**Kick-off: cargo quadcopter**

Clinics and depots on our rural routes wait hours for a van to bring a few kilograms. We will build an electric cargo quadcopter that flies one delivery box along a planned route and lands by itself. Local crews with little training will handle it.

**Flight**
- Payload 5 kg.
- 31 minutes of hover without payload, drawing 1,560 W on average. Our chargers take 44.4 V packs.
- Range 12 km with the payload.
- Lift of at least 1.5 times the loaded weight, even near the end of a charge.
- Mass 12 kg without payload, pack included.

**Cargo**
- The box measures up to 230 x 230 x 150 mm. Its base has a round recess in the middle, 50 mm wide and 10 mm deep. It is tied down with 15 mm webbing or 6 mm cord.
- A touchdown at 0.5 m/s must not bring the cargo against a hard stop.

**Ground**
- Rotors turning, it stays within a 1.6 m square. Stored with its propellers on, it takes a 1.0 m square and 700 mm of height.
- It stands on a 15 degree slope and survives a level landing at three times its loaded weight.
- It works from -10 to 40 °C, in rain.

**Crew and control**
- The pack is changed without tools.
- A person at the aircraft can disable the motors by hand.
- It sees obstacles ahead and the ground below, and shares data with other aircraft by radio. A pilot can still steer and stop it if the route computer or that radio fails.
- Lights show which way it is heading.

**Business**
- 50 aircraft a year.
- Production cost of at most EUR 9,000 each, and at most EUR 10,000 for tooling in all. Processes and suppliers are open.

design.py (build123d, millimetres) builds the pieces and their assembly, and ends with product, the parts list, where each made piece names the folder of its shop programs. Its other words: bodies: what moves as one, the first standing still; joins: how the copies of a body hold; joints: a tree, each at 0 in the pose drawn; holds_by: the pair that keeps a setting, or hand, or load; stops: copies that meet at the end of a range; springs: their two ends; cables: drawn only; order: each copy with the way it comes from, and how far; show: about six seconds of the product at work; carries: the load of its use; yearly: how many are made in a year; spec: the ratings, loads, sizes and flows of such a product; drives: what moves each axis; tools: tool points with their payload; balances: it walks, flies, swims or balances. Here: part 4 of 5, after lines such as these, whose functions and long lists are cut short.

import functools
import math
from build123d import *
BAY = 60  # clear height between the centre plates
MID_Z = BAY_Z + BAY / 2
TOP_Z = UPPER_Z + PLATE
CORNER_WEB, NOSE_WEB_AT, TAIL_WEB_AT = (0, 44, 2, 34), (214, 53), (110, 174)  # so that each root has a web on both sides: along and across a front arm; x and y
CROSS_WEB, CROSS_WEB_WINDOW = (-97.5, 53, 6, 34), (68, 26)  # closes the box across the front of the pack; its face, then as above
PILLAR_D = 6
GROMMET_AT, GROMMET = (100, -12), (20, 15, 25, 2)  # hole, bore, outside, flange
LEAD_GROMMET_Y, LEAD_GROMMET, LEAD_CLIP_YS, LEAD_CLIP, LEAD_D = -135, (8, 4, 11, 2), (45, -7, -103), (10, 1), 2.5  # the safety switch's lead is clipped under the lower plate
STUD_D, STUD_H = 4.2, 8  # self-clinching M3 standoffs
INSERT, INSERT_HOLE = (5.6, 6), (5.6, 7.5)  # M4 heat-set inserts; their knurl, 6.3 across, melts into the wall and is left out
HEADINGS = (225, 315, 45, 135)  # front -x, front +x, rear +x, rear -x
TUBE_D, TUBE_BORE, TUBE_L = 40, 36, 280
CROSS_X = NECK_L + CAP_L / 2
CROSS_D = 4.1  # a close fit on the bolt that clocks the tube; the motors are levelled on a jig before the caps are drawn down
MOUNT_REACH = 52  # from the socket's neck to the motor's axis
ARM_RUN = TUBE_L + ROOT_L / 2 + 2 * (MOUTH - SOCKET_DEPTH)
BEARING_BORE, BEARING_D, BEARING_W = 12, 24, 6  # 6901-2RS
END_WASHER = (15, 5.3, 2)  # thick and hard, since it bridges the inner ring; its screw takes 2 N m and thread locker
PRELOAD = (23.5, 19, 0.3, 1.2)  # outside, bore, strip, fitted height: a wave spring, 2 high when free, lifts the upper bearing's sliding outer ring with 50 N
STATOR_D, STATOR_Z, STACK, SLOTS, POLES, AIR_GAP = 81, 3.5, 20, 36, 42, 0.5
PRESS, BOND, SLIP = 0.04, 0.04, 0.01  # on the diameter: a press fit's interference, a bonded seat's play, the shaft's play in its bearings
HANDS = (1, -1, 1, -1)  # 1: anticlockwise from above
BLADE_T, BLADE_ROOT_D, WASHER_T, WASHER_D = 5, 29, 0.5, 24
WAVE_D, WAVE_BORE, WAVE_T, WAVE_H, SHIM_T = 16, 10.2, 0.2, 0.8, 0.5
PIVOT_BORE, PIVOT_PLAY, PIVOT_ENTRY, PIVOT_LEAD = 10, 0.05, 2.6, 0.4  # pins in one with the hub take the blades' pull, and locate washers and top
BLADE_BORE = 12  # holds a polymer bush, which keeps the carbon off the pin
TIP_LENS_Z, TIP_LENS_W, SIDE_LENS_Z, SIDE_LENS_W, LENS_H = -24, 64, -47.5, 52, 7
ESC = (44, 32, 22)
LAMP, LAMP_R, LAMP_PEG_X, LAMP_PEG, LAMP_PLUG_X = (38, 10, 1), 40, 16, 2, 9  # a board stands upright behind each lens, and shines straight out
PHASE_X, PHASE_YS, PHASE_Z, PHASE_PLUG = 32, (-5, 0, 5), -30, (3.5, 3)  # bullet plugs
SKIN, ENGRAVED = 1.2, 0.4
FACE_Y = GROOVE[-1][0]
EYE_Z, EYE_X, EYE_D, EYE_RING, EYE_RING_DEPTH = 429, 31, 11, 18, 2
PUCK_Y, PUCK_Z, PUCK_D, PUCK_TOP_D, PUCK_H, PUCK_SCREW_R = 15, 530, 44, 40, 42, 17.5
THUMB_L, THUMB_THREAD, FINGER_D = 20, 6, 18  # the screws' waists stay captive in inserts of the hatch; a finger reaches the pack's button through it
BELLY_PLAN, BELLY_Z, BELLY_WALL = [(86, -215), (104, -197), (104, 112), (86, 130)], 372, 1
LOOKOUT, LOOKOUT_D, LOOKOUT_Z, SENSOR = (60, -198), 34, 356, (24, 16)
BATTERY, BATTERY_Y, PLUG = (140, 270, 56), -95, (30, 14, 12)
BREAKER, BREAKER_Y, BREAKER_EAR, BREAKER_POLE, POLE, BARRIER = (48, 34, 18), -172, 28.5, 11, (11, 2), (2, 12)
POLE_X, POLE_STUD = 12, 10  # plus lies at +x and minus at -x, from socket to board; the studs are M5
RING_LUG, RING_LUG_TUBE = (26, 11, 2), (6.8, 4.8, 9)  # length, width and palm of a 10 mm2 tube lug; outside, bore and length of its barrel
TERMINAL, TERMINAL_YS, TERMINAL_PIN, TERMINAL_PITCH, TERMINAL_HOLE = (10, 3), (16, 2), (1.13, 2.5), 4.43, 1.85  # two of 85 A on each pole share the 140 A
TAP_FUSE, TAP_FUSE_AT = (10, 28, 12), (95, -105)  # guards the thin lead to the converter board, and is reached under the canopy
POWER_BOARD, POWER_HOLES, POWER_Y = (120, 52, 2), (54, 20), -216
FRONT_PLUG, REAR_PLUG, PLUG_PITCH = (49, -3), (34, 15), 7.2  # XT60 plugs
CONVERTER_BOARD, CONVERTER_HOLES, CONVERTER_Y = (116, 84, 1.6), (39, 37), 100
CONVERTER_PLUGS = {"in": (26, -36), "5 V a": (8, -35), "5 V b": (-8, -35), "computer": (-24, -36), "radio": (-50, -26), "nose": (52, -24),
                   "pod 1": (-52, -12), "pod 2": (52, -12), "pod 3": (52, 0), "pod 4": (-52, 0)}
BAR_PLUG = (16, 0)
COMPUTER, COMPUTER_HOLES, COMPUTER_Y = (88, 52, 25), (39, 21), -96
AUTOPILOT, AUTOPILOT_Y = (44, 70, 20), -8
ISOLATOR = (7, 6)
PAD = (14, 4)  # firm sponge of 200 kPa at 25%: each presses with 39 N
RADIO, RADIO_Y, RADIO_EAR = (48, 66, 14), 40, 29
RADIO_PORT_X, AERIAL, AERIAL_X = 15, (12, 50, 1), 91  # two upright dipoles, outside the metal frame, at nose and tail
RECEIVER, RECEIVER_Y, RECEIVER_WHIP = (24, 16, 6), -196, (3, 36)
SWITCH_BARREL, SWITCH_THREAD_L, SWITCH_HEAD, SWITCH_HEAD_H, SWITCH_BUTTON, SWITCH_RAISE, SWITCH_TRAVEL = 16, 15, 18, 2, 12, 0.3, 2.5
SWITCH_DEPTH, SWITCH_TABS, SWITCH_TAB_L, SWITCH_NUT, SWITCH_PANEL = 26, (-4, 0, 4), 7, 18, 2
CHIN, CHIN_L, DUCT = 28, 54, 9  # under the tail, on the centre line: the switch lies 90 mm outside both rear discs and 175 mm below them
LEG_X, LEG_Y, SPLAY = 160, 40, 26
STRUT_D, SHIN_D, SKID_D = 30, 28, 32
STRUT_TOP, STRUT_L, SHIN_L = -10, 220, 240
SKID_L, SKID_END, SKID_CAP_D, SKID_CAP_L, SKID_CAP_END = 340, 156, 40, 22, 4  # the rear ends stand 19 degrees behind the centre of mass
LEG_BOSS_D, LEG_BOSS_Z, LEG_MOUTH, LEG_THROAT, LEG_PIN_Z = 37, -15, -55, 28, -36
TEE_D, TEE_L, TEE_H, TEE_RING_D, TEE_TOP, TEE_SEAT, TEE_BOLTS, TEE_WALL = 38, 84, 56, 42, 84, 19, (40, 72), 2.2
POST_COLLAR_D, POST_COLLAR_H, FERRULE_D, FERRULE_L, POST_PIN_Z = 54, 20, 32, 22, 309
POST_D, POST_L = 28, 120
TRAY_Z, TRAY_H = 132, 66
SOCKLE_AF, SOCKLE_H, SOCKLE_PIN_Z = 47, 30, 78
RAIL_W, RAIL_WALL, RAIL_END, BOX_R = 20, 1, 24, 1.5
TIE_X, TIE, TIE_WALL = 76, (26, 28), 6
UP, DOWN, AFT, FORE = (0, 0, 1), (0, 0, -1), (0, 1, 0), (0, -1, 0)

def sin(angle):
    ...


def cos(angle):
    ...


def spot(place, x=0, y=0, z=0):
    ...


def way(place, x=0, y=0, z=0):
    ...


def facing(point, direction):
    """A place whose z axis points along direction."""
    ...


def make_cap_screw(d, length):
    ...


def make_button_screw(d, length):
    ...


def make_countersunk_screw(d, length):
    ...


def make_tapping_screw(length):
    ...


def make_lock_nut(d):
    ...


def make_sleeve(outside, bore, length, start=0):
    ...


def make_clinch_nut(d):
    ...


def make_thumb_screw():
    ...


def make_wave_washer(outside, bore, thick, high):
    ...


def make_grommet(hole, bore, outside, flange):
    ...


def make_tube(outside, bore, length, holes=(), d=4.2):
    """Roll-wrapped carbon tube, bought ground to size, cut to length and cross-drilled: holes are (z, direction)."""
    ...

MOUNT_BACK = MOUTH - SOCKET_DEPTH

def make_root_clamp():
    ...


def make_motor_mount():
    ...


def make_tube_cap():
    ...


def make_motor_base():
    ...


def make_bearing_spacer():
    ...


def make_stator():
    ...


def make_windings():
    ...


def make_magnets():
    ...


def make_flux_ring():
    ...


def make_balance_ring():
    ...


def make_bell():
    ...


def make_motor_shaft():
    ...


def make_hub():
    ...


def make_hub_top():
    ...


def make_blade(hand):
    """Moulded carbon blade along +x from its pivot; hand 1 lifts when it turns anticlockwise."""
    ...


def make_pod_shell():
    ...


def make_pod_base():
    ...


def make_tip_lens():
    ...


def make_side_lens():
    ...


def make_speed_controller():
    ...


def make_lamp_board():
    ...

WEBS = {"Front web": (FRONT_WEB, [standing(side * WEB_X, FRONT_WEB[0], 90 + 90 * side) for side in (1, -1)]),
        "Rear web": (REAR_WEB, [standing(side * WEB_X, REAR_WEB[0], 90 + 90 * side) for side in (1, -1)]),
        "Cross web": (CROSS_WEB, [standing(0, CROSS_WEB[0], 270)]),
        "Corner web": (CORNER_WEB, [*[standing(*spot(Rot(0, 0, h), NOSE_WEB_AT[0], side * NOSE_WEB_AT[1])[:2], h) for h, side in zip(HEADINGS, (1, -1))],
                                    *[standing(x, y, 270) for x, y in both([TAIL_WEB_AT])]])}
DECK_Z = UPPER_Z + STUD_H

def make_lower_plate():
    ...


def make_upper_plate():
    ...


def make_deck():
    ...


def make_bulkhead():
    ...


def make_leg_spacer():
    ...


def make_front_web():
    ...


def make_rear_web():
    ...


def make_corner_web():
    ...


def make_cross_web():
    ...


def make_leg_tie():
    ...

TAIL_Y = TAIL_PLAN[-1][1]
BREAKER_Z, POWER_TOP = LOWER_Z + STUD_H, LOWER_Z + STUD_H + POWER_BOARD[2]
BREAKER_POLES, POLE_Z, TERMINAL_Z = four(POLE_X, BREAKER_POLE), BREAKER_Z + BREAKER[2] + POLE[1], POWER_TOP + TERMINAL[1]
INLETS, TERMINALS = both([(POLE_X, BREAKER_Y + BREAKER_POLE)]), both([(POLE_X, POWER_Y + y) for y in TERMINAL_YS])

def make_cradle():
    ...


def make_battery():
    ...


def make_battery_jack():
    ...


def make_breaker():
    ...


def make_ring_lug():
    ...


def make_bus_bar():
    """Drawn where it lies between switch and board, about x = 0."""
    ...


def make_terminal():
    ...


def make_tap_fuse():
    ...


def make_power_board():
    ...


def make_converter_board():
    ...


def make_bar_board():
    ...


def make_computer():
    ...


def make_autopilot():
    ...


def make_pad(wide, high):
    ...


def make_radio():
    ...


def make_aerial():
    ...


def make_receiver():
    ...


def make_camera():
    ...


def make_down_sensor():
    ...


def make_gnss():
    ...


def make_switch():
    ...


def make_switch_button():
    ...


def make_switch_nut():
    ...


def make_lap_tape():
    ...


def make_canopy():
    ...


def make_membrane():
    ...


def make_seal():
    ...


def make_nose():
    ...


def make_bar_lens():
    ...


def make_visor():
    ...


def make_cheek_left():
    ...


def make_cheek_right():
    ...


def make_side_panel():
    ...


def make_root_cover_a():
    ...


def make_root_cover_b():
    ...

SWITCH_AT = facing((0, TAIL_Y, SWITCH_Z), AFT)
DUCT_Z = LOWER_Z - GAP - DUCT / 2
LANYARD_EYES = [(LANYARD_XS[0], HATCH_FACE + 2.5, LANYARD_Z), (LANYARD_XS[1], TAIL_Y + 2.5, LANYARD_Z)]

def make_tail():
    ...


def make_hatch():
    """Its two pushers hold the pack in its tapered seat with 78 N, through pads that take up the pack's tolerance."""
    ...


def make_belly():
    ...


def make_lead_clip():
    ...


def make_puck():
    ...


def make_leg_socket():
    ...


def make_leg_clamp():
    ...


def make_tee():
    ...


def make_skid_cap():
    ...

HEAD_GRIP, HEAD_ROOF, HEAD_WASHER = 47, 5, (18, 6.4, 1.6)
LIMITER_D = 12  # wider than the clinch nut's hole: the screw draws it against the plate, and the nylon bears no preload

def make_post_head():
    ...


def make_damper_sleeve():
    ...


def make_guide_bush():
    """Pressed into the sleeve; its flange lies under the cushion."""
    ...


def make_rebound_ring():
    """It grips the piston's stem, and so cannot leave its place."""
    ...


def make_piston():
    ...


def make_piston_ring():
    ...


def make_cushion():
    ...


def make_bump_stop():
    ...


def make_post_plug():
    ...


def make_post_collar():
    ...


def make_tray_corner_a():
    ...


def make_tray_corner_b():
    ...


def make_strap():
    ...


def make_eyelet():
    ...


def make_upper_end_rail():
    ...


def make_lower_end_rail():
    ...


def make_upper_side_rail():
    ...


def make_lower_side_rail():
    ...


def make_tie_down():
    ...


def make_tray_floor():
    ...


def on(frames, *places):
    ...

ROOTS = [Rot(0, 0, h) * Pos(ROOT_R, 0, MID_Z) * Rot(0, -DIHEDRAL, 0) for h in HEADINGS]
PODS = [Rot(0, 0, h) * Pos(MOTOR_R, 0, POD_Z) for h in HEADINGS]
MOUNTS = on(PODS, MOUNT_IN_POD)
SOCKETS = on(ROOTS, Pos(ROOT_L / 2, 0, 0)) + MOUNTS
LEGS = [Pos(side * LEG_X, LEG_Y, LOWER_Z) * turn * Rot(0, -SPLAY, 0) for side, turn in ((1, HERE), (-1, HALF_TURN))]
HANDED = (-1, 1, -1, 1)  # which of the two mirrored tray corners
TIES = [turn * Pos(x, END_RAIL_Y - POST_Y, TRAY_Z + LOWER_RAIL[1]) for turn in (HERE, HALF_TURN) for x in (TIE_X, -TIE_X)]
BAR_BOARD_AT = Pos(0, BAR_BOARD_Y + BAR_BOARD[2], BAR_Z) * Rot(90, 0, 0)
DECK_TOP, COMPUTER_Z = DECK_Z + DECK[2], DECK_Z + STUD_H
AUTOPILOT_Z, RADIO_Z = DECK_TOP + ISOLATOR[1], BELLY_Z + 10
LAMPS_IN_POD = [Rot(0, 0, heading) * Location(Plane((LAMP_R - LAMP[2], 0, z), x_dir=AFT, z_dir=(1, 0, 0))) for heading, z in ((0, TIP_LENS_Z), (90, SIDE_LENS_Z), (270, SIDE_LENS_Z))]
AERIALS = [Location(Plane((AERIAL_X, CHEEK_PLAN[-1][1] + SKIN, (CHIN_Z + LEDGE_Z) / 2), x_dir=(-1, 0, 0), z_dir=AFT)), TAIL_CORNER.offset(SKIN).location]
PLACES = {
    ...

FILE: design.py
    "Tie-down": TIES,
    "Tie-down screw": on(TIES, facing((0, 2 - RAIL_W / 2 - TIE_WALL, 0), FORE)),
}


def placed(name, piece):
    return [place * piece for place in PLACES[name]]


def every(*names):
    return [f"{name}-{k + 1}" for name in names for k in range(len(PLACES[name]))]


def share(name, k, of=4):
    """The copies of a piece that belong to the k-th of several like groups."""
    count = len(PLACES[name]) // of
    return every(name)[k * count:(k + 1) * count]


def place_of(copy):
    name, _, number = copy.rpartition("-")
    return PLACES[name][int(number) - 1]


def put(copies, direction, travel):
    return {"put": every(copies) if isinstance(copies, str) else list(copies), "from": [round(v, 5) for v in direction], "travel": travel}


def fit(copies, travel, sense=1):
    """Steps that bring fasteners in along their own axes."""
    steps = {}
    for copy in every(copies) if isinstance(copies, str) else copies:
        steps.setdefault(tuple(round(v, 5) + 0 for v in way(place_of(copy), z=sense)), []).append(copy)
    return [put(some, direction, travel) for direction, some in steps.items()]


def group(name, steps, direction, travel):
    return [{"group": name, "steps": steps}, put([f"@{name}"], direction, travel)]


def blades_of(k):
    return share("Blade ccw" if HANDS[k] > 0 else "Blade cw", k // 2, 2)


def lenses_of(k, kind):
    return share(f"Green {kind} lens", k // 3, 2) if k in (0, 3) else share(f"Red {kind} lens", k - 1, 2)


def lamps_of(k):
    """The boards behind a pod's tip lens and its two side lenses."""
    return share("Green pod light board", k // 3, 2) if k in (0, 3) else share("Pod light board", k - 1, 2)


def lamp_steps(k, j):
    lens, inward = (lenses_of(k, "tip") + lenses_of(k, "side"))[j], way(PODS[k] * LAMPS_IN_POD[j], z=-1)
    return group(f"lamp {k + 1}{'abc'[j]}", [{"put": [lens]}, put([lamps_of(k)[j]], inward, 5)], inward, 5)


def web_nuts():
    """Each web with the nuts in its flanges."""
    nuts = iter(every("Web nut"))
    return {copy: [next(nuts) for _ in range(2 * web[2])] for name, (web, _) in WEBS.items() for copy in every(name)}


def web_steps(web, nuts):
    steps = group(web.lower(), [{"put": [web]}, *fit(nuts, 5)], UP, 65)
    if web in every("Cross web"):  # it slides back over the pack's socket
        steps[-1] = {"put": steps[-1]["put"], "path": [[0, -22, 0], [0, 0, 65]]}
    if web in every("Corner web"):  # its flanges reach round the root's flank
        ahead = place_of(web).position.Y < 0
        steps[-1] = put(steps[-1]["put"], FORE, 50) if ahead else {"put": steps[-1]["put"], "path": [[0, 22, 0], [0, 0, 65]]}
    return steps


def bulkhead_steps(k):
    return group(f"bulkhead {k + 1}", [{"put": share("Leg bulkhead", k, 2)}, put(share("Leg spacer", k, 2), UP, 65)], UP, 65)


def corner_of(k):
    return f"Tray corner {'A' if HANDED[k] > 0 else 'B'}-{k // 2 + 1}"


def clamp_steps(j):
    return [put(share("Tube cap", j, 8), way(SOCKETS[j], z=1), 30), *fit(share("Cap screw", j, 8), 25), *fit(share("Arm bolt", j, 8), 65), *fit(share("Arm nut", j, 8), 12)]


def arm_steps(k):
    own = lambda name: share(name, k)
    outer, inner = own("Bearing outer ring"), own("Bearing inner ring")
    rotor = [{"put": own("Bell")}, put(own("Balance ring"), DOWN, 20), put(own("Flux ring"), DOWN, 20), put(own("Magnet ring"), DOWN, 30), put(own("Motor shaft"), UP, 70)]
    motor = [{"put": own("Motor base")}, put([outer[0], inner[0]], DOWN, 20), put(own("Bearing spacer"), UP, 30), put(own("Preload spring"), UP, 12), put([outer[1], inner[1]], UP, 12),
             put(own("Stator") + own("Windings"), UP, 30),
             *group(f"rotor {k + 1}", rotor, UP, 45), *fit(own("Shaft washer"), 12), *fit(own("Shaft screw"), 20)]
    shell = [{"put": own("Pod shell")}, *lamp_steps(k, 0)]
    base = [{"put": own("Pod base")}, *lamp_steps(k, 1), *lamp_steps(k, 2)]
    steps = [{"put": own("Motor mount")}, *group(f"pod shell {k + 1}", shell, UP, 45), *group(f"motor {k + 1}", motor, UP, 25), *fit(own("Motor screw"), 20),
             put(own("Speed controller"), DOWN, 50), *fit(own("Controller screw"), 30), put(own("Arm tube"), way(MOUNTS[k], x=1), 60), *clamp_steps(4 + k),
             *group(f"pod base {k + 1}", base, DOWN, 55), *fit(own("Pod screw"), 65)]
    return [*group(f"arm {k + 1}", steps, way(ROOTS[k], x=1), 60), *clamp_steps(k)]


def leg_steps(k):
    own, down, tee_bolts, tee_nuts = lambda name: share(name, k, 2), way(LEGS[k], z=-1), share("Tee bolt", k, 2), share("Tee nut", k, 2)
    up = way(LEGS[k], z=1)
    steps = [{"put": own("Skid tee")}, put(own("Skid tube"), FORE, 170), *fit(own("Skid cap"), 25), put(own("Lower strut"), up, 70), *fit(tee_bolts, 50), *fit(tee_nuts, 20),
             put(own("Leg clamp"), up, 60), put(own("Upper strut"), up, 45), *fit(own("Clamp screw"), 20)]
    return [*group(f"leg {k + 1}", steps, down, 50), *fit(own("Strut bolt"), 50), *fit(own("Strut nut"), 12)]


def post_steps(k):
    own = lambda name: share(name, k)
    piston, tube = [{"put": own("Damper piston")}, put(own("Piston ring"), DOWN, 90)], [{"put": own("Post tube")}, put(own("Post plug"), UP, 35)]
    steps = [{"put": own("Damper sleeve")}, put(own("Guide bush"), UP, 85), put(own("Bump stop"), UP, 75), put(own("Damper cushion"), UP, 75), *group(f"piston {k + 1}", piston, UP, 120),
             put(own("Rebound ring"), DOWN, 45), put(own("Post collar"), DOWN, 40), *group(f"post tube {k + 1}", tube, DOWN, 45), *fit(own("Collar bolt"), 55), *fit(own("Collar nut"), 12)]
    return group(f"post {k + 1}", steps, DOWN, 25)


def tray_end(k):
    own, first, second = lambda name: share(name, k, 2), corner_of(2 * k), corner_of(2 * k + 1)
    toward = (1 - 2 * k, 0, 0)
    bolts = lambda name: [copy for j in (2 * k, 2 * k + 1) for copy in share(name, j)[:2]]
    return [{"put": own("Lower end rail")}, put(own("Tie-down"), (0, 2 * k - 1, 0), 25), put([first], (2 * k - 1, 0, 0), 30), put(own("Upper end rail"), toward, 30), put([second], toward, 30),
            *fit(bolts("Rail bolt"), 35), *fit(bolts("Rail nut"), 8), *fit(own("Corner strap"), 5), *fit(own("Strap screw"), 12), *fit(own("Lashing eyelet"), 18)]


def side_bolts(name):
    return [copy for j in range(4) for copy in share(name, j)[2:]]


def propeller_steps(k):
    """A propeller is built and balanced on the bench, and goes on as one."""
    own = lambda name: share(name, k)
    blades = [step for blade, bush in zip(blades_of(k), own("Blade bush")) for step in group(blade.lower(), [{"put": [blade]}, put([bush], UP, 8)], UP, 15)]
    steps = [{"put": own("Hub")}, put(own("Blade washer")[::2], UP, 12), *blades, put(own("Blade washer")[1::2], UP, 10),
             put(own("Pivot shim"), UP, 10), put(own("Wave washer"), UP, 10), put(own("Hub top"), UP, 10), *fit(own("Pivot screw"), 18)]
    return [*group(f"propeller {k + 1}", steps, UP, 10), *fit(own("Hub screw"), 30)]


def assembly_order():
    standoffs, board_screws, shell_screws = (lambda k: share("Standoff", k)), (lambda k: share("Board screw", k)), every("Shell screw")
    cradle = [{"put": every("Battery cradle")}, put("Battery socket", FORE, 80), *fit("Cradle screw", 15), *fit("Hatch insert", 8)]
    power = [{"put": every("Power board")}, put("Board terminal", UP, 8)]
    tie = [{"put": every("Leg tie")}, *fit("Leg tie nut", 12)]
    upper = [{"put": every("Upper plate")}, *fit(every("Cover nut")[6:], 5), *fit(standoffs(1) + standoffs(2), 10, -1), *fit("Grommet", 8),
             *group("leg tie", tie, UP, 12), *fit("Leg tie screw", 10)]
    deck = [{"put": every("Avionics deck")}, *fit(standoffs(3), 10, -1), put("Isolator pad", UP, 10), put("Flight controller", UP, 10)]
    nose = [{"put": every("Nose")}, put(every("Red bar lens", "Green bar lens"), AFT, 15), put("Nose light board", AFT, 25), *fit("Light screw", 12), put("Lap tape", UP, 10),
            *group("eyes", [{"put": every("Sensor plate")}, put("Stereo camera", AFT, 15)], FORE, 20), *fit("Sensor screw", 12)]
    tail = [{"put": every("Tail")}, *fit(every("Safety switch", "Safety button"), 36), {"put": every("Safety switch nut"), "path": [[0, -33.5, 0], [0, 0, 30]]}, *fit(every("Radio antenna")[1:], 8)]
    cheek = [{"put": every("Left cheek")}, *fit(every("Radio antenna")[:1], 8)]
    puck = [{"put": every("Antenna puck")}, put("Antenna pad", DOWN, 40), put("Satellite antenna", DOWN, 40)]
    hatch = [{"put": every("Hatch")}, *fit("Hatch pad", 8), *fit("Captive insert", 8), *fit("Hatch screw", 25)]
    canopy = [{"put": every("Canopy")}, *fit("Vent membrane", 10, -1), *group("puck", puck, UP, 10), *fit("Puck screw", 16)]
    belly = [{"put": every("Belly")}, put(every("Range sensor", "Landing camera"), UP, 70), put("Mesh radio", UP, 45), *fit("Radio screw", 12), put("Control receiver", UP, 55)]
    floor = [{"put": every("Tray floor")}, *fit("Floor insert", 8)]
    tray = [*tray_end(0), put(every("Upper side rail", "Lower side rail"), AFT, 40), *group("floor", floor, AFT, 240), *group("tray rear", tray_end(1), AFT, 45),
            *fit(side_bolts("Rail bolt"), 35), *fit(side_bolts("Rail nut"), 8), *fit("Tie-down screw", 35)]
    return [
        {"put": every("Lower plate")}, *fit(every("Post nut") + every("Cover nut")[:6], 6), *fit(standoffs(0) + every("Switch standoff"), 10, -1), *fit("Lead grommet", 8), put("Lead clip", DOWN, 8),
        put("Root clamp", UP, 20), *fit(share("Root screw", 0, 2), 12), put("Pillar", UP, 10), *fit(share("Pillar screw", 0, 2), 12),
        *group("power board", power, UP, 60), *fit(board_screws(0), 10), *group("cradle", cradle, UP, 65), *bulkhead_steps(0), *bulkhead_steps(1), put("Leg socket", DOWN, 15), *fit("Leg bolt", 20),
        *[step for web, nuts in web_nuts().items() for step in web_steps(web, nuts)], *fit(share("Web screw", 0, 2), 10),
        put("Power switch", UP, 60), *fit("Switch screw", 10), put(every("Bus bar", "Ring lug"), UP, 35), *fit("Pole nut", 15),
        *group("upper plate", upper, UP, 15), *fit(share("Root screw", 1, 2) + share("Pillar screw", 1, 2) + share("Web screw", 1, 2) + every("Spacer screw"), 12),
        *[step for k in range(4) for step in arm_steps(k)],
        put("Converter board", UP, 15), put("Tap fuse", UP, 15), *group("deck", deck, UP, 15), *fit(board_screws(1) + board_screws(2), 10), put("Computer", UP, 15), *fit(board_screws(3), 10),
        put(["Side panel-1"], (1, 0, 0), 45), put(["Side panel-2"], (-1, 0, 0), 45), *group("nose", nose, FORE, 110), *group("cheek", cheek, FORE, 90), put("Right cheek", FORE, 90),
        *group("tail", tail, AFT, 100), *fit(shell_screws, 12), put(every("Root cover A"), UP, 80), put(every("Root cover B"), UP, 80), *fit("Root cover screw", 18),
        put("Canopy seal", UP, 45), *group("canopy", canopy, UP, 50), *fit("Canopy screw", 30), *group("belly", belly, DOWN, 15), *fit("Belly screw", 60),
        put("Post head", DOWN, 15), put("Head sleeve", DOWN, 40), *fit("Head washer", 35), *fit("Head screw", 45),
        *[step for k in range(4) for step in post_steps(k)], *fit("Sleeve bolt", 60), *fit("Sleeve nut", 12),
        *group("tray", tray, DOWN, 35), *fit("Foot bolt", 50), *fit("Foot nut", 12),
        *[step for k in range(2) for step in leg_steps(k)],
        put("Battery", AFT, 340), *group("hatch", hatch, AFT, 55),
        *[step for k in range(4) for step in propeller_steps(k)],
    ]


def cable(d, finish, *points):
    """A cable through its corner points, each rounded to a little over three diameters."""
    points = [Vector(p) for p in points]
    ways = [(b - a).normalized() for a, b in zip(points, points[1:])]
    through = [(points[0], ways[0])]
    for corner, before, after in zip(points[1:], ways, ways[1:]):
        reach = 3.3 * d * math.tan(math.radians(before.get_angle(after)) / 2)
        through += [(corner - before * reach, before), (corner + after * reach, after)] if reach > 0.5 else [(corner, after)]
    through.append((points[-1], ways[-1]))
    return {"d": d, "finish": finish, "through": [["frame", [round(v, 2) for v in p], [round(v, 4) for v in w]] for p, w in through]}


def pair(*points):
    """A red and a black core side by side."""
    points = [Vector(p) for p in points]
    ways = [(b - a).normalized() for a, b in zip(points, points[1:])]
    apart, shifts = Plane(points[0], z_dir=ways[0]).x_dir * 0.75, []
    for before, after in zip([ways[0], *ways], [*ways, ways[-1]]):
        shifts.append(apart - before * (apart.dot(before + after) / before.dot(before + after)))
        apart = shifts[-1] - after * shifts[-1].dot(after)
    return [cable(1.4, finish, *[p + shift * side for p, shift in zip(points, shifts)]) for side, finish in ((1, RED), (-1, BLACK))]


def converter_plug(name, z=None):
    x, y = CONVERTER_PLUGS[name]
    return (x, CONVERTER_Y + y, z or DECK_Z + CONVERTER_BOARD[2])


RED, BLACK = "red rubber", "black rubber"


def arm_cables(k):
    root, pod = ROOTS[k], PODS[k]
    side, rear = math.copysign(1, cos(HEADINGS[k])), sin(HEADINGS[k]) > 0
    hand = -side if rear else side  # +1 where the arm's +y lies toward the body's flank
    lane = lambda x, y, z=0: spot(root, x, y, z)
    end = ARM_RUN + MOUNT_REACH - ESC[0] / 2
    cables = []
    for pole, finish in ((1, RED), (-1, BLACK)):
        y = 7 * pole * hand
        if rear:
            pad = (side * (REAR_PLUG[0] + pole * PLUG_PITCH / 2), POWER_Y + REAR_PLUG[1])
            corner = lane(-92.5 - 2 * pole, y, 6)
            run = [(*pad, 450), (corner[0], -128 - 2 * pole, 450), corner]
        else:
            pad = (side * FRONT_PLUG[0], POWER_Y + FRONT_PLUG[1] - pole * PLUG_PITCH / 2)
            y = -y
            run = [(*pad, 456), lane(-50 + 4 * pole, y, 6)]
        cables.append(cable(4, finish, (*pad, POWER_TOP), *run, lane(end + 0.6, y, 6)))
    in_pod = lambda *points: [spot(pod, *p) for p in points]
    back, plug, inside = LAMP_R - LAMP[2], LAMP_PLUG_X, PHASE_X - 5
    for y, lights in ((-12 * hand, False), (12 * hand, True)):
        hole = (side * (GROMMET_AT[0] + (3.5 if lights else -1.5)), GROMMET_AT[1] + (3 if rear else -3))
        if lights:
            start = [converter_plug(f"pod {k + 1}"), converter_plug(f"pod {k + 1}", 511 + 3 * rear), (*hole, 511 + 3 * rear)]
            last = [lane(ARM_RUN + MOUNT_REACH - 38, y), *in_pod((-26, y, -44), (inside, plug, -44), (inside, plug, TIP_LENS_Z), (back, plug, TIP_LENS_Z))]
        else:
            start = [(side * AUTOPILOT[0] / 2, hole[1], AUTOPILOT_Z + 7), (*hole, AUTOPILOT_Z + 7)]
            last = [lane(end + 0.1, y)]
        way_through = [(hole[0], 80, 443)] if rear else [(hole[0] + side * 4, CROSS_WEB[0] + v, 446) for v in (25, -9)]
        run = [(*hole, 443), *way_through, lane(-42, y)]
        cables += pair(*start, *run, *last) if lights else [cable(2.5, "white plastic", *start, *run, *last)]
    # From the tip lamp on to the side lamps, with a loop that lets the pod's base hang clear
    cables += pair(*in_pod((back, -plug, TIP_LENS_Z), (inside, -plug, TIP_LENS_Z), (inside, -plug, -60), (0, 12, -60), (0, -8, -56), (plug, -24, SIDE_LENS_Z), (plug, -back, SIDE_LENS_Z)))
    cables += pair(*in_pod((-plug, -back, SIDE_LENS_Z), (-plug, back, SIDE_LENS_Z)))
    for y in PHASE_YS:
        cables.append(cable(2.5, BLACK, *in_pod((PHASE_X, y, STATOR_Z - 2.5), (PHASE_X, y, PHASE_Z), (ESC[0] / 2 - PHASE_PLUG[1], y, PHASE_Z))))
    return cables

def body_cables():
    breaker_x, breaker_y, breaker_z, lug_z = BREAKER[0] / 2, BREAKER_Y + BREAKER_POLE, BREAKER_Z + 9, POLE_Z + RING_LUG_TUBE[0] / 2
    link_z, port_z, radio_z, riser_y = COMPUTER_Z + 5, AUTOPILOT_Z + 7, RADIO_Z + 7, -131
    port = lambda x, end: (x, AUTOPILOT_Y + end * AUTOPILOT[1] / 2, port_z)
    socket = lambda side, y: (side * COMPUTER[0] / 2, COMPUTER_Y + y, link_z)
    fuse = lambda end: (TAP_FUSE_AT[0], TAP_FUSE_AT[1] + end * TAP_FUSE[1] / 2, TOP_Z + 5)
    radio = lambda side, y: (side * RADIO[0] / 2, RADIO_Y + y, radio_z)
    coax = lambda end, out: (-end * RADIO_PORT_X, RADIO_Y + end * (RADIO[1] / 2 + out), RADIO_Z + 6)
    receiver = lambda out: (0, RECEIVER_Y + RECEIVER[1] / 2 + out, BELLY_Z + SKIN + RECEIVER[2] / 2)
    cables = [cable(6, finish, (x, BATTERY_Y - PLUG[2], lug_z), (x, y + RING_LUG[0] - RING_LUG[1] / 2, lug_z)) for (x, y), finish in zip(INLETS, (RED, BLACK))]
    for name in ("5 V a", "5 V b"):
        cables.append(cable(2.5, BLACK, converter_plug(name), converter_plug(name, port_z), port(CONVERTER_PLUGS[name][0], 1)))
    return cables + [
        cable(3, BLACK, (breaker_x, breaker_y, breaker_z), (42, breaker_y, breaker_z), (56, -144, TOP_Z + 7), (*fuse(-2.5)[:2], TOP_Z + 7), fuse(-1)),
        cable(3, BLACK, fuse(1), fuse(2.5), (56, -20, 516), (56, 30, 516), converter_plug("in", 516), converter_plug("in")),
        cable(2.5, BLACK, (-breaker_x, breaker_y, breaker_z), (-42, breaker_y, breaker_z), (-55, -146, 513), (-55, -130, 513), (-55, -60, 513), (-40, -30, port_z), (-AUTOPILOT[0] / 2, -30, port_z)),
        cable(LEAD_D, BLACK, spot(SWITCH_AT, z=-33), spot(SWITCH_AT, z=-37), (0, TAIL_Y - CHIN_L + 4, DUCT_Z), (0, LEAD_CLIP_YS[-1] - 8, DUCT_Z), (0, LEAD_GROMMET_Y + 11, 408), (0, LEAD_GROMMET_Y, 408),
              (0, LEAD_GROMMET_Y, breaker_z), (0, BREAKER_Y + BREAKER[1] / 2, breaker_z)),
        cable(2.5, BLACK, converter_plug("computer"), converter_plug("computer", 518), (-62, 20, 518), (-62, COMPUTER_Y + 9, link_z), socket(-1, 9)),
        cable(2.5, BLACK, (0, PUCK_Y, PUCK_Z), (0, PUCK_Y, 521), (-6, 115, 520), (14, 115, 520), (12, AUTOPILOT_Y + 28, 520),
              (12, AUTOPILOT_Y + 28, AUTOPILOT_Z + AUTOPILOT[2] - 9)),  # long enough to lift the canopy
        cable(2.5, BLACK, socket(1, 9), (60, COMPUTER_Y + 9, link_z), (60, -30, port_z), (AUTOPILOT[0] / 2, -30, port_z)),
        cable(3, BLACK, (0, FACE_Y, EYE_Z + 3), (0, -245, EYE_Z + 3), (0, -245, 470), (30, -190, 470), (30, -190, 494), (76, -146, link_z), (76, COMPUTER_Y, link_z), socket(1, 0)),
        *pair(converter_plug("nose"), converter_plug("nose", 502), (68, 30, 502), (68, -30, 502), (68, -70, 512), (68, -150, 513), (16, -205, 500), (16, -205, 465), (16, -235, 465),
              spot(BAR_BOARD_AT, *BAR_PLUG, -14), spot(BAR_BOARD_AT, *BAR_PLUG, 0)),
        cable(2, BLACK, converter_plug("radio"), converter_plug("radio", 502), (-72, 30, 502), (-72, riser_y, 497), (-49, riser_y, 497), (-49, riser_y, radio_z), (-44, RADIO_Y - 20, radio_z), radio(-1, -20)),
        cable(3, BLACK, socket(1, -9), (70, COMPUTER_Y - 9, link_z), (70, riser_y, link_z), (49, riser_y, link_z), (49, riser_y, radio_z), (44, RADIO_Y - 20, radio_z), radio(1, -20)),
        cable(2.5, BLACK, (-LOOKOUT[0], LOOKOUT[1], LOOKOUT_Z + SENSOR[1]), (-LOOKOUT[0], LOOKOUT[1], 405), (-40, riser_y, 405), (-40, riser_y, link_z), (-64, riser_y, link_z), (-64, COMPUTER_Y - 9, link_z),
              socket(-1, -9)),
        cable(2, BLACK, (*LOOKOUT, LOOKOUT_Z + SENSOR[1]), (*LOOKOUT, 405), (38, riser_y, 405), (38, riser_y, 519), (48, -115, 519), (48, -62, 519), (12, -62, port_z), port(12, -1)),
        cable(2, BLACK, receiver(0), receiver(12), (-31, riser_y, 400), (-31, riser_y, 519), (-48, -115, 519), (-48, -62, 519), (-12, -62, port_z), port(-12, -1)),
        cable(1.8, BLACK, coax(-1, 6), coax(-1, 30), (78, -120, 400), (78, -188, 400), (78, -188, 432), (AERIAL_X, -240, 432), spot(AERIALS[0], z=14), spot(AERIALS[0], z=AERIAL[2])),
        cable(1.8, BLACK, coax(1, 6), coax(1, 20), (-88, 116, 395), (-88, 116, 440), (-TAIL_WEB_AT[0], 150, MID_Z), (-TAIL_WEB_AT[0], 185, MID_Z), spot(AERIALS[1], z=16), spot(AERIALS[1], z=AERIAL[2])),
        cable(1.2, "black fabric", LANYARD_EYES[0], *[(x, y, z - 55) for x, y, z in LANYARD_EYES], LANYARD_EYES[1]),  # the hatch's lanyard
    ]


if __name__ == "__main__":
    tip_lens, side_lens, bar_lens, nut_m4 = make_tip_lens(), make_side_lens(), make_bar_lens(), make_lock_nut(4)
    insert, down_sensor, tapping_screw = make_sleeve(INSERT[0], 4, INSERT[1], -INSERT[1]), make_down_sensor(), make_tapping_screw(9.5)
    pad, lamp_board, standoff, short_screw = make_pad(*PAD), make_lamp_board(), make_sleeve(STUD_D, 3, STUD_H), make_button_screw(3, 6)
    assembly = Compound(children=[
        *placed("Lower plate", make_lower_plate()),  # Lower plate
        *placed("Upper plate", make_upper_plate()),  # Upper plate
        *placed("Root clamp", make_root_clamp()),  # Root clamp
        *placed("Root screw", make_button_screw(4, 10)),  # Root screw
        *placed("Pillar", make_sleeve(PILLAR_D, 3, BAY)),  # Pillar
        *placed("Pillar screw", make_button_screw(3, 8)),  # Pillar screw
        *placed("Front web", make_front_web()),  # Front web
        *placed("Rear web", make_rear_web()),  # Rear web
        *placed("Cross web", make_cross_web()),  # Cross web
        *placed("Corner web", make_corner_web()),  # Corner web
        *placed("Leg tie", make_leg_tie()),  # Leg tie
        *placed("Leg tie nut", make_clinch_nut(3)),  # Leg tie nut
        *placed("Leg tie screw", short_screw),  # Leg tie screw
        *placed("Web nut", make_clinch_nut(3)),  # Web nut
        *placed("Web screw", short_screw),  # Web screw
        *placed("Post nut", make_clinch_nut(6)),  # Post nut
        *placed("Cover nut", make_clinch_nut(3)),  # Cover nut
        *placed("Spacer screw", make_button_screw(4, 10)),  # Spacer screw
        *placed("Standoff", standoff),  # Standoff
        *placed("Board screw", short_screw),  # Board screw
        *placed("Switch standoff", standoff),  # Switch standoff
        *placed("Switch screw", short_screw),  # Switch screw
        *placed("Grommet", make_grommet(*GROMMET)),  # Grommet
        *placed("Lead grommet", make_grommet(*LEAD_GROMMET)),  # Lead grommet
        *placed("Lead clip", make_lead_clip()),  # Lead clip
        *placed("Leg bulkhead", make_bulkhead()),  # Leg bulkhead
        *placed("Leg spacer", make_leg_spacer()),  # Leg spacer
        *placed("Battery cradle", make_cradle()),  # Battery cradle
        *placed("Battery", make_battery()),  # Battery
        *placed("Battery socket", make_battery_jack()),  # Battery socket
        *placed("Power switch", make_breaker()),  # Power switch
        *placed("Cradle screw", tapping_screw),  # Cradle screw
        *placed("Power board", make_power_board()),  # Power board
        *placed("Board terminal", make_terminal()),  # Board terminal
        *placed("Bus bar", make_bus_bar()),  # Bus bar
        *placed("Ring lug", make_ring_lug()),  # Ring lug
        *placed("Pole nut", make_lock_nut(5)),  # Pole nut
        *placed("Converter board", make_converter_board()),  # Converter board
        *placed("Tap fuse", make_tap_fuse()),  # Tap fuse
        *placed("Avionics deck", make_deck()),  # Avionics deck
        *placed("Computer", make_computer()),  # Computer
        *placed("Isolator pad", make_pad(*ISOLATOR)),  # Isolator pad
        *placed("Flight controller", make_autopilot()),  # Flight controller
        *placed("Arm tube", make_tube(TUBE_D, TUBE_BORE, TUBE_L, [(z, (1, 0, 0)) for z in (CROSS_X - MOUNT_BACK, TUBE_L - CROSS_X + MOUNT_BACK)], CROSS_D)),  # Arm tube
        *placed("Tube cap", make_tube_cap()),  # Tube cap
        *placed("Cap screw", make_cap_screw(3, 20)),  # Cap screw
        *placed("Arm bolt", make_cap_screw(4, 60)),  # Arm bolt
        *placed("Arm nut", nut_m4),  # Arm nut
        *placed("Motor mount", make_motor_mount()),  # Motor mount
        *placed("Motor base", make_motor_base()),  # Motor base
        *placed("Motor screw", make_countersunk_screw(4, 12)),  # Motor screw
        *placed("Stator", make_stator()),  # Stator
        *placed("Windings", make_windings()),  # Windings
        *placed("Bearing outer ring", make_sleeve(BEARING_D, 16.4, BEARING_W)),  # Bearing outer ring
        *placed("Bearing inner ring", make_sleeve(15.8, BEARING_BORE, BEARING_W)),  # Bearing inner ring
        *placed("Bearing spacer", make_bearing_spacer()),  # Bearing spacer
        *placed("Preload spring", make_wave_washer(*PRELOAD)),  # Preload spring
        *placed("Magnet ring", make_magnets()),  # Magnet ring
        *placed("Flux ring", make_flux_ring()),  # Flux ring
        *placed("Balance ring", make_balance_ring()),  # Balance ring
        *placed("Bell", make_bell()),  # Bell
        *placed("Motor shaft", make_motor_shaft()),  # Motor shaft
        *placed("Shaft washer", make_sleeve(*END_WASHER)),  # Shaft washer
        *placed("Shaft screw", make_button_screw(5, 10)),  # Shaft screw
        *placed("Hub", make_hub()),  # Hub
        *placed("Hub screw", make_cap_screw(3, 25)),  # Hub screw
        *placed("Hub top", make_hub_top()),  # Hub top
        *placed("Blade washer", make_sleeve(WASHER_D, WAVE_BORE, WASHER_T)),  # Blade washer
        *placed("Pivot shim", make_sleeve(WAVE_D, 10, SHIM_T)),  # Pivot shim
        *placed("Wave washer", make_wave_washer(WAVE_D, WAVE_BORE, WAVE_T, WAVE_H)),  # Wave washer
        *placed("Pivot screw", make_button_screw(5, 12)),  # Pivot screw
        *placed("Blade ccw", make_blade(1)),  # Blade ccw
        *placed("Blade cw", make_blade(-1)),  # Blade cw
        *placed("Blade bush", make_sleeve(BLADE_BORE + PRESS, PIVOT_BORE, BLADE_T, -BLADE_T / 2)),  # Blade bush
        *placed("Speed controller", make_speed_controller()),  # Speed controller
        *placed("Controller screw", make_cap_screw(3, 25)),  # Controller screw
        *placed("Pod shell", make_pod_shell()),  # Pod shell
        *placed("Pod base", make_pod_base()),  # Pod base
        *placed("Pod screw", make_tapping_screw(16)),  # Pod screw
        *placed("Pod light board", lamp_board),  # Pod light board
        *placed("Green pod light board", lamp_board),  # Green pod light board
        *placed("Light screw", tapping_screw),  # Light screw
        *placed("Red tip lens", tip_lens),  # Red tip lens
        *placed("Green tip lens", tip_lens),  # Green tip lens
        *placed("Red side lens", side_lens),  # Red side lens
        *placed("Green side lens", side_lens),  # Green side lens
        *placed("Canopy", make_canopy()),  # Canopy
        *placed("Vent membrane", make_membrane()),  # Vent membrane
        *placed("Canopy seal", make_seal()),  # Canopy seal
        *placed("Lap tape", make_lap_tape()),  # Lap tape
        *placed("Canopy screw", make_cap_screw(3, 25)),  # Canopy screw
        *placed("Antenna puck", make_puck()),  # Antenna puck
        *placed("Satellite antenna", make_gnss()),  # Satellite antenna
        *placed("Antenna pad", pad),  # Antenna pad
        *placed("Puck screw", make_tapping_screw(13)),  # Puck screw
        *placed("Nose", make_nose()),  # Nose
        *placed("Sensor plate", make_visor()),  # Sensor plate
        *placed("Stereo camera", make_camera()),  # Stereo camera
        *placed("Sensor screw", tapping_screw),  # Sensor screw
        *placed("Red bar lens", bar_lens),  # Red bar lens
        *placed("Green bar lens", bar_lens),  # Green bar lens
        *placed("Nose light board", make_bar_board()),  # Nose light board
        *placed("Left cheek", make_cheek_left()),  # Left cheek
        *placed("Right cheek", make_cheek_right()),  # Right cheek
        *placed("Side panel", make_side_panel()),  # Side panel
        *placed("Root cover A", make_root_cover_a()),  # Root cover A
        *placed("Root cover B", make_root_cover_b()),  # Root cover B
        *placed("Root cover screw", make_cap_screw(3, 10)),  # Root cover screw
        *placed("Tail", make_tail()),  # Tail
        *placed("Shell screw", tapping_screw),  # Shell screw
        *placed("Safety switch", make_switch()),  # Safety switch
        *placed("Safety button", make_switch_button()),  # Safety button
        *placed("Safety switch nut", make_switch_nut()),  # Safety switch nut
        *placed("Hatch insert", insert),  # Hatch insert
        *placed("Hatch", make_hatch()),  # Hatch
        *placed("Hatch pad", pad),  # Hatch pad
        *placed("Captive insert", insert),  # Captive insert
        *placed("Hatch screw", make_thumb_screw()),  # Hatch screw
        *placed("Belly", make_belly()),  # Belly
        *placed("Belly screw", make_cap_screw(3, 10)),  # Belly screw
        *placed("Range sensor", down_sensor),  # Range sensor
        *placed("Landing camera", down_sensor),  # Landing camera
        *placed("Mesh radio", make_radio()),  # Mesh radio
        *placed("Radio screw", tapping_screw),  # Radio screw
        *placed("Radio antenna", make_aerial()),  # Radio antenna
        *placed("Control receiver", make_receiver()),  # Control receiver
        *placed("Leg socket", make_leg_socket()),  # Leg socket
        *placed("Leg bolt", make_cap_screw(4, 16)),  # Leg bolt
        *placed("Upper strut", make_tube(STRUT_D, SHIN_D + 0.1, STRUT_L, [(STRUT_L + LEG_PIN_Z - STRUT_TOP, AFT)])),  # Upper strut
        *placed("Lower strut", make_tube(SHIN_D, SHIN_D - 2, SHIN_L, [(z - TEE_SEAT, AFT) for z in TEE_BOLTS])),  # Lower strut
        *placed("Leg clamp", make_leg_clamp()),  # Leg clamp
        *placed("Clamp screw", make_cap_screw(4, 16)),  # Clamp screw
        *placed("Strut bolt", make_cap_screw(4, 45)),  # Strut bolt
        *placed("Strut nut", nut_m4),  # Strut nut
        *placed("Skid tee", make_tee()),  # Skid tee
        *placed("Tee bolt", make_cap_screw(4, 40)),  # Tee bolt
        *placed("Tee nut", nut_m4),  # Tee nut
        *placed("Skid tube", make_tube(SKID_D, SKID_D - 2, SKID_L, [(SKID_END - LEG_Y, (1, 0, 0))])),  # Skid tube
        *placed("Skid cap", make_skid_cap()),  # Skid cap
        *placed("Post head", make_post_head()),  # Post head
        *placed("Head sleeve", make_sleeve(LIMITER_D, HEAD_WASHER[1], HEAD_ROOF)),  # Head sleeve
        *placed("Head washer", make_sleeve(*HEAD_WASHER)),  # Head washer
        *placed("Head screw", make_cap_screw(6, 12)),  # Head screw
        *placed("Damper sleeve", make_damper_sleeve()),  # Damper sleeve
        *placed("Sleeve bolt", make_cap_screw(4, 55)),  # Sleeve bolt
        *placed("Sleeve nut", nut_m4),  # Sleeve nut
        *placed("Guide bush", make_guide_bush()),  # Guide bush
        *placed("Damper cushion", make_cushion()),  # Damper cushion
        *placed("Bump stop", make_bump_stop()),  # Bump stop
        *placed("Damper piston", make_piston()),  # Damper piston
        *placed("Piston ring", make_piston_ring()),  # Piston ring
        *placed("Rebound ring", make_rebound_ring()),  # Rebound ring
        *placed("Post collar", make_post_collar()),  # Post collar
        *placed("Collar bolt", make_cap_screw(4, 50)),  # Collar bolt
        *placed("Collar nut", nut_m4),  # Collar nut
        *placed("Post tube", make_tube(POST_D, POST_D - 2, POST_L, [(SOCKLE_PIN_Z - TRAY_H, AFT), (POST_PIN_Z - TRAY_Z - TRAY_H, AFT)])),  # Post tube
        *placed("Post plug", make_post_plug()),  # Post plug
        *placed("Foot bolt", make_cap_screw(4, 45)),  # Foot bolt
        *placed("Foot nut", nut_m4),  # Foot nut
        *placed("Tray corner A", make_tray_corner_a()),  # Tray corner A
        *placed("Tray corner B", make_tray_corner_b()),  # Tray corner B
        *placed("Corner strap", make_strap()),  # Corner strap
        *placed("Strap screw", tapping_screw),  # Strap screw
        *placed("Lashing eyelet", make_eyelet()),  # Lashing eyelet
        *placed("Upper end rail", make_upper_end_rail()),  # Upper end rail
        *placed("Lower end rail", make_lower_end_rail()),  # Lower end rail
        *placed("Upper side rail", make_upper_side_rail()),  # Upper side rail
        *placed("Lower side rail", make_lower_side_rail()),  # Lower side rail
        *placed("Rail bolt", make_cap_screw(3, 30)),  # Rail bolt
        *placed("Rail nut", make_lock_nut(3)),  # Rail nut
        *placed("Tray floor", make_tray_floor()),  # Tray floor
        *placed("Floor insert", insert),  # Floor insert
        *placed("Tie-down", make_tie_down()),  # Tie-down
        *placed("Tie-down screw", make_cap_screw(4, 30)),  # Tie-down screw
    ])


def made(folder, material, finish, **more):
    return {"folder": folder, "material": material, "finish": finish, **more}


def bought(name, material, finish, grams, **more):
    return {"bought": name, "material": material, "finish": finish, "grams": grams, **more}


def black(name):
    return {"bought": name, "finish": "blackened steel"}


def thread(d, start, end, male=False, pitch=None):
    return {"male": male, "d": d, "pitch": pitch or {3: 0.5, 4: 0.7, 5: 0.8}[d], "from": list(start), "to": list(end)}


AL, AL_HARD, AL_SHEET, RAIL_AL, CARBON = "aluminium 6061-T6", "aluminium 7075-T6", "aluminium 5052-H32", "aluminium 6063-T6", "carbon fibre"
ANODISED, SHELL, NYLON, WEAVE = "#202022 anodised", "#38383b paint", "#262628 plastic", "#2c2c2e plastic"
MOTOR_KIT, BUTTON = "frameless outrunner motor 8120, 36 slots, 42 poles, 120 KV, 48 V, 2.1 N m", "panel push button 16 mm, latching, flush, 3 A"
SPONGE, GROUND = "self-adhesive EPDM sponge pad 14 x 14 x 4, firm, 200 kPa", "ground to h8, cut and drilled to order"
MOTOR_BEARING = {"bought": "ball bearing 6901-2RS, 12 x 24 x 6, sealed on both sides, greased for life", "material": "bearing steel 100Cr6", "finish": "bright steel"}
HEAT_SET = bought("brass heat-set threaded insert M4 x 6, knurl 6.3, for a 5.6 hole", "brass", "brass", 0.8, threads=[thread(4, (0, 0, 0), (0, 0, -INSERT[1]))])
SPINNING = ("Bearing inner ring", "Bearing spacer", "Magnet ring", "Flux ring", "Balance ring", "Bell", "Motor shaft", "Shaft washer", "Shaft screw", "Hub", "Hub screw", "Hub top", "Blade washer",
            "Pivot shim", "Wave washer", "Pivot screw")
HANGING = ("Damper piston", "Piston ring", "Rebound ring", "Post collar", "Collar bolt", "Collar nut", "Post tube", "Post plug", "Foot bolt", "Foot nut", "Tray corner A", "Tray corner B", "Corner strap", "Strap screw",
           "Lashing eyelet", "Upper end rail", "Lower end rail", "Upper side rail", "Lower side rail", "Rail bolt", "Rail nut", "Tray floor", "Floor insert", "Tie-down", "Tie-down screw")
BLADE_NAMES = [(k, j, f"blade {k + 1}{'ab'[j]}") for k in range(4) for j in range(2)]


def joined(first, second, how):
    """Joins each of the first copies to its share of the second."""
    first, second = (every(c) if isinstance(c, str) else c for c in (first, second))
    return [[copy, second[k * len(second) // len(first)], how] for k, copy in enumerate(first)]


def spin(turns):
    return {f"rotor {k + 1}": 360 * turns * HANDS[k] for k in range(4)}


product = {
    "name": "Cargo quadcopter",
    "yearly": 50,
    "balances": True,
    "pieces": {
        "Lower plate": made("lower_plate", AL, ANODISED),
        "Upper plate": made("upper_plate", AL, ANODISED),
        "Root clamp": made("root_clamp", AL, ANODISED),
        "Root screw": black("ISO7380 M4x10"),
        "Pillar": bought("aluminium round spacer M3 x 60, threaded, outside 6", "aluminium", "plain aluminium", 3.6, threads=[thread(3, (0, 0, 0), (0, 0, BAY))]),
        "Pillar screw": black("ISO7380 M3x8"),
        "Front web": made("front_web", AL_SHEET, ANODISED),
        "Rear web": made("rear_web", AL_SHEET, ANODISED),
        "Cross web": made("cross_web", AL_SHEET, ANODISED),
        "Corner web": made("corner_web", AL_SHEET, ANODISED),
        "Leg tie": made("leg_tie", AL_SHEET, ANODISED),
        "Leg tie nut": {"bought": "CLINCH M3"},
        "Leg tie screw": black("ISO7380 M3x6"),
        "Web nut": {"bought": "CLINCH M3"},
        "Web screw": black("ISO7380 M3x6"),
        "Post nut": {"bought": "CLINCH M6"},
        "Cover nut": {"bought": "CLINCH M3"},
        "Spacer screw": black("ISO7380 M4x10"),
        "Standoff": {"bought": "STANDOFF M3x8"},
        "Board screw": black("ISO7380 M3x6"),
        "Switch standoff": {"bought": "STANDOFF M3x8"},
        "Switch screw": black("ISO7380 M3x6"),
        "Grommet": bought("rubber grommet for a 20 mm hole, 20 x 15, 1.5 mm panel", "rubber", "black rubber", 1.9, flexible=True),
        "Lead grommet": bought("rubber grommet for an 8 mm hole, 8 x 4, 1.5 mm panel", "rubber", "black rubber", 0.5, flexible=True),
        "Lead clip": bought("self-adhesive cable clip for a 2.5 mm lead, base 10 x 10", "nylon", "black plastic", 0.3),
        "Leg bulkhead": made("leg_bulkhead", RAIL_AL, ANODISED),
        "Leg spacer": bought("hexagon standoff M4 x 60, female-female, 7 across flats, aluminium", "aluminium", "plain aluminium", 5.5, threads=[thread(4, (0, 0, 0), (0, 0, BAY))]),
        "Battery cradle": made("battery_cradle", "PA12", NYLON),
        "Battery": bought("semi-solid lithium battery pack 12S 44.4 V 20 Ah, with management board, protection, thermistor, on-off button and plug", "lithium cells in a plastic case", "#46484c plastic", 3200),
        "Battery socket": bought("anti-spark blind-mate socket for the pack, polarised, floating contacts, 150 A", "nylon, gilded copper", "#e0b020 plastic", 24),
        "Power switch": bought("sealed solid-state power switch 100 V 200 A, with return diode, 150 A fuse and current sensor", "aluminium case", "plain aluminium", 62,
                               threads=[thread(5, (x, y, POLE_Z - BREAKER_Z), (x, y, POLE_Z - BREAKER_Z + POLE_STUD), True) for x, y in BREAKER_POLES]),
        "Cradle screw": black("TAPPING 2.9x9.5"),
        "Power board": made("power_board", "FR4", "green plastic"),
        "Board terminal": bought("solder-in board terminal with M5 stud, 85 A, REDCUBE 74651195", "brass, tinned", "tin", 4,
                                 threads=[thread(5, (0, 0, TERMINAL[1]), (0, 0, TERMINAL[1] + POLE_STUD - 2), True)]),
        "Bus bar": made("bus_bar", "copper", "tin"),
        "Ring lug": bought("bare ring terminal 10 mm2, M5", "copper, tinned", "tin", 3.6),
        "Pole nut": {"bought": "ISO7040 M5"},
        "Converter board": made("converter_board", "FR4", "green plastic"),
        "Tap fuse": bought("in-line holder with ceramic fuse 5 x 20, 125 V DC 5 A, self-adhesive base", "nylon, brass", "black plastic", 5),
        "Avionics deck": made("avionics_deck", AL, ANODISED),
        "Computer": bought("companion computer 12 V 15 W, with heat sink and fan", "circuit board, aluminium", "#55585c paint", 105),
        "Isolator pad": bought("self-adhesive soft polyurethane foam pad 7 x 7 x 6, 6 kPa", "foam", "grey foam", 0.1),
        "Flight controller": bought("flight controller 5 V 2.5 W, three inertial units and barometer, cased", "aluminium case", "#d86a1c paint", 60),
        "Arm tube": bought(f"roll-wrapped carbon tube 40 x 36 x 280, lengthwise plies under a woven skin, 110 GPa, {GROUND}", CARBON, WEAVE, 103),
        "Tube cap": made("tube_cap", AL, ANODISED),
        "Cap screw": black("ISO4762 M3x20"),
        "Arm bolt": black("ISO4762 M4x60"),
        "Arm nut": black("ISO10511 M4"),
        "Motor mount": made("motor_mount", AL, ANODISED),
        "Motor base": made("motor_base", AL, ANODISED),
        "Motor screw": black("ISO10642 M4x12"),
        "Stator": bought(MOTOR_KIT, "laminated silicon steel on an aluminium carrier", "steel", 193),
        "Windings": bought(MOTOR_KIT, "copper, varnished", "copper", 126),
        "Bearing outer ring": MOTOR_BEARING,
        "Bearing inner ring": MOTOR_BEARING,
        "Bearing spacer": made("bearing_spacer", AL, "plain aluminium"),
        "Preload spring": bought("wave spring washer 19 x 23.5 x 0.3, for a 24 mm bearing seat, 50 N", "spring steel", "bright steel", 0.35, flexible=True),
        "Magnet ring": bought(MOTOR_KIT, "neodymium magnets in a plastic cage", "nickel", 77),
        "Flux ring": made("flux_ring", "mild steel S235", "#1c1c1e paint"),
        "Balance ring": made("balance_ring", AL, "plain aluminium"),
        "Bell": made("bell", AL, ANODISED),
        "Motor shaft": made("motor_shaft", "stainless steel 303", "stainless steel"),
        "Shaft washer": bought("heavy washer DIN 7349 M5, 15 x 2, hardened, zinc steel", "steel", "zinc steel", 2.4),
        "Shaft screw": black("ISO7380 M5x10"),
        "Hub": made("hub", AL_HARD, ANODISED),
        "Hub screw": black("ISO4762 M3x25"),
        "Hub top": made("hub_top", AL_HARD, ANODISED),
        "Blade washer": bought("acetal thrust washer 10.2 x 24 x 0.5, black", "acetal (POM)", "#303030 plastic", 0.26),
        "Pivot shim": bought("shim ring 10 x 16 x 0.5, steel, DIN 988", "steel", "bright steel", 0.48),
        "Wave washer": bought("wave spring washer 10 x 16 x 0.2, for 10 mm shaft, 30 N", "spring steel", "bright steel", 0.19, flexible=True),
        "Pivot screw": black("ISO7380 M5x12"),
        "Blade ccw": bought("folding propeller blade 26 x 11 inch, anticlockwise", CARBON, "#424245 plastic", 42),
        "Blade cw": bought("folding propeller blade 26 x 11 inch, clockwise", CARBON, "#424245 plastic", 42),
        "Blade bush": bought("polymer plain bearing sleeve 10 x 12 x 5, dry-running, 80 MPa static", "glass-filled nylon", "#303030 plastic", 0.25),
        "Speed controller": bought("brushless speed controller 14S 80 A, 100 V transistors, potted, with telemetry and bullet sockets", "aluminium case", "#a02020 paint", 62),
        "Controller screw": black("ISO4762 M3x25"),
        "Pod shell": made("pod_shell", "PA12", NYLON),
        "Pod base": made("pod_base", "PA12", NYLON),
        "Pod screw": black("TAPPING 2.9x16"),
        "Pod light board": made("pod_light_board", "FR4", "green plastic"),
        "Green pod light board": made("green_pod_light_board", "FR4", "green plastic"),
        "Light screw": black("TAPPING 2.9x9.5"),
        "Red tip lens": made("tip_lens", "resin", "#e8202a plastic"),
        "Green tip lens": made("tip_lens", "resin", "#18c048 plastic"),
        "Red side lens": made("side_lens", "resin", "#e8202a plastic"),
        "Green side lens": made("side_lens", "resin", "#18c048 plastic"),
        "Canopy": made("canopy", "PA12", SHELL),
        "Vent membrane": bought("self-adhesive water-repellent vent membrane 72 x 30", "polyester mesh", "black fabric", 0.4),
        "Canopy seal": made("canopy_seal", "foam", "black foam"),
        "Lap tape": bought("self-adhesive closed-cell foam tape 8 x 1.5", "foam", "black foam", 0.5),
        "Canopy screw": black("ISO4762 M3x25"),
        "Antenna puck": made("antenna_puck", "PA12", NYLON),
        "Satellite antenna": bought("helical satellite antenna with receiver and compass, 5 V", "circuit board, ceramic", "white plastic", 24),
        "Antenna pad": bought(SPONGE, "foam", "black foam", 0.3),
        "Puck screw": black("TAPPING 2.9x13"),
        "Nose": made("nose", "PA12", SHELL),
        "Sensor plate": made("sensor_plate", "PA12", NYLON),
        "Stereo camera": bought("stereo camera module, 62 mm base, USB 5 V", "aluminium, glass", "#101014 plastic", 28),
        "Sensor screw": black("TAPPING 2.9x9.5"),
        "Red bar lens": made("bar_lens", "resin", "#e8202a plastic"),
        "Green bar lens": made("bar_lens", "resin", "#18c048 plastic"),
        "Nose light board": made("nose_light_board", "FR4", "green plastic"),
        "Left cheek": made("left_cheek", "PA12", SHELL),
        "Right cheek": made("right_cheek", "PA12", SHELL),
        "Side panel": made("side_panel", "PA12", SHELL),
        "Root cover A": made("root_cover_a", "PA12", NYLON),
        "Root cover B": made("root_cover_b", "PA12", NYLON),
        "Root cover screw": black("ISO4762 M3x10"),
        "Tail": made("tail", "PA12", SHELL),
        "Shell screw": black("TAPPING 2.9x9.5"),
        "Safety switch": bought(BUTTON, "stainless steel 304", "stainless steel", 13.7, threads=[thread(SWITCH_BARREL, (0, 0, 0), (0, 0, -SWITCH_THREAD_L), True, 1)]),
        "Safety button": bought(BUTTON, "stainless steel 304", "stainless steel", 2.3),
        "Safety switch nut": bought(BUTTON, "nickel brass", "nickel", 2.4, threads=[thread(SWITCH_BARREL, (0, 0, -SWITCH_PANEL), (0, 0, -SWITCH_PANEL - 3), False, 1)]),
        "Hatch insert": HEAT_SET,
        "Hatch": made("hatch", "PA12", SHELL),
        "Hatch pad": bought(SPONGE, "foam", "black foam", 0.3),
        "Captive insert": HEAT_SET,
        "Hatch screw": bought("captive knurled thumb screw M4 x 20, waisted, with locking patch, head 16 x 3.5", "stainless steel 303", "stainless steel", 6.6,
                              threads=[thread(4, (0, 0, THUMB_THREAD - THUMB_L), (0, 0, -THUMB_L), True)]),
        "Belly": made("belly", "PA12", NYLON),
        "Belly screw": black("ISO4762 M3x10"),
        "Range sensor": bought("laser range sensor 40 m, 5 V", "plastic, glass", "black plastic", 12),
        "Landing camera": bought("landing camera module, USB 5 V", "plastic, glass", "black plastic", 12),
        "Mesh radio": bought("mesh radio 12 V 6 W, with two antenna sockets", "aluminium case", "#55585c paint", 62),
        "Radio screw": black("TAPPING 2.9x9.5"),
        "Radio antenna": bought("self-adhesive dipole antenna 2.4 GHz, 50 x 12, on coaxial lead", "circuit board", "black plastic", 4),
        "Control receiver": bought("radio control receiver 868 MHz 5 V, with whip antenna, self-adhesive", "plastic case", "black plastic", 5),
        "Leg socket": made("leg_socket", AL, ANODISED),
        "Leg bolt": black("ISO4762 M4x16"),
        "Upper strut": bought(f"roll-wrapped carbon tube 30 x 28.1 x 220, {GROUND}", CARBON, WEAVE, 31),
        "Lower strut": bought(f"roll-wrapped carbon tube 28 x 26 x 240, {GROUND}", CARBON, WEAVE, 32),
        "Leg clamp": made("leg_clamp", AL, ANODISED),
        "Clamp screw": black("ISO4762 M4x16"),
        "Strut bolt": black("ISO4762 M4x45"),
        "Strut nut": black("ISO10511 M4"),
        "Skid tee": made("skid_tee", "PA12", NYLON),
        "Tee bolt": black("ISO4762 M4x40"),
        "Tee nut": black("ISO10511 M4"),
        "Skid tube": bought(f"roll-wrapped carbon tube 32 x 30 x 340, {GROUND}", CARBON, WEAVE, 51),
        "Skid cap": bought("rubber end cap for 32 mm tube, 40 x 22", "rubber", "#2e2e30 rubber", 15),
        "Post head": made("post_head", "PA12", NYLON),
        "Head sleeve": bought("aluminium round spacer M6 x 5, plain, outside 12", "aluminium", "plain aluminium", 1.1),
        "Head washer": bought("large or penny washer ISO7093 M6, 18 x 1.6, zinc steel", "mild steel", "zinc steel", 2.79),
        "Head screw": black("ISO4762 M6x12"),
        "Damper sleeve": made("damper_sleeve", "PA12", NYLON),
        "Sleeve bolt": black("ISO4762 M4x55"),
        "Sleeve nut": black("ISO10511 M4"),
        "Guide bush": made("guide_bush", "acetal (POM)", "#b8b8bc plastic"),
        "Damper cushion": made("damper_cushion", "foam", "#d8b860 foam"),
        "Bump stop": made("bump_stop", "rubber", "black rubber"),
        "Damper piston": made("damper_piston", AL, ANODISED),
        "Piston ring": made("piston_ring", "acetal (POM)", "#b8b8bc plastic"),
        "Rebound ring": made("rebound_ring", "rubber", "#b8b8bc rubber"),
        "Post collar": made("post_collar", "PA12", NYLON),
        "Collar bolt": black("ISO4762 M4x50"),
        "Collar nut": black("ISO10511 M4"),
        "Post tube": bought(f"roll-wrapped carbon tube 28 x 26 x 120, {GROUND}", CARBON, WEAVE, 16),
        "Post plug": made("post_plug", "PA12", NYLON),
        "Foot bolt": black("ISO4762 M4x45"),
        "Foot nut": black("ISO10511 M4"),
        "Tray corner A": made("tray_corner_a", "PA12", NYLON),
        "Tray corner B": made("tray_corner_b", "PA12", NYLON),
        "Corner strap": made("corner_strap", AL, ANODISED),
        "Strap screw": black("TAPPING 2.9x9.5"),
        "Lashing eyelet": made("lashing_eyelet", AL, "plain aluminium"),
        "Upper end rail": made("upper_end_rail", RAIL_AL, ANODISED),
        "Lower end rail": made("lower_end_rail", RAIL_AL, ANODISED),
        "Upper side rail": made("upper_side_rail", RAIL_AL, ANODISED),
        "Lower side rail": made("lower_side_rail", RAIL_AL, ANODISED),
        "Rail bolt": black("ISO4762 M3x30"),
        "Rail nut": black("ISO10511 M3"),
        "Tray floor": made("tray_floor", "PA12", NYLON),
        "Floor insert": HEAT_SET,
        "Tie-down": made("tie_down", "PA12", NYLON),
        "Tie-down screw": black("ISO4762 M4x30"),
    },

    "bodies": {
        "frame": every("Lower plate"),
        **{f"rotor {k + 1}": [copy for name in SPINNING for copy in share(name, k)] for k in range(4)},
        **{name: [blades_of(k)[j], share("Blade bush", k)[j]] for k, j, name in BLADE_NAMES},
        "tray": every(*HANGING),
        "safety button": every("Safety button"),
    },
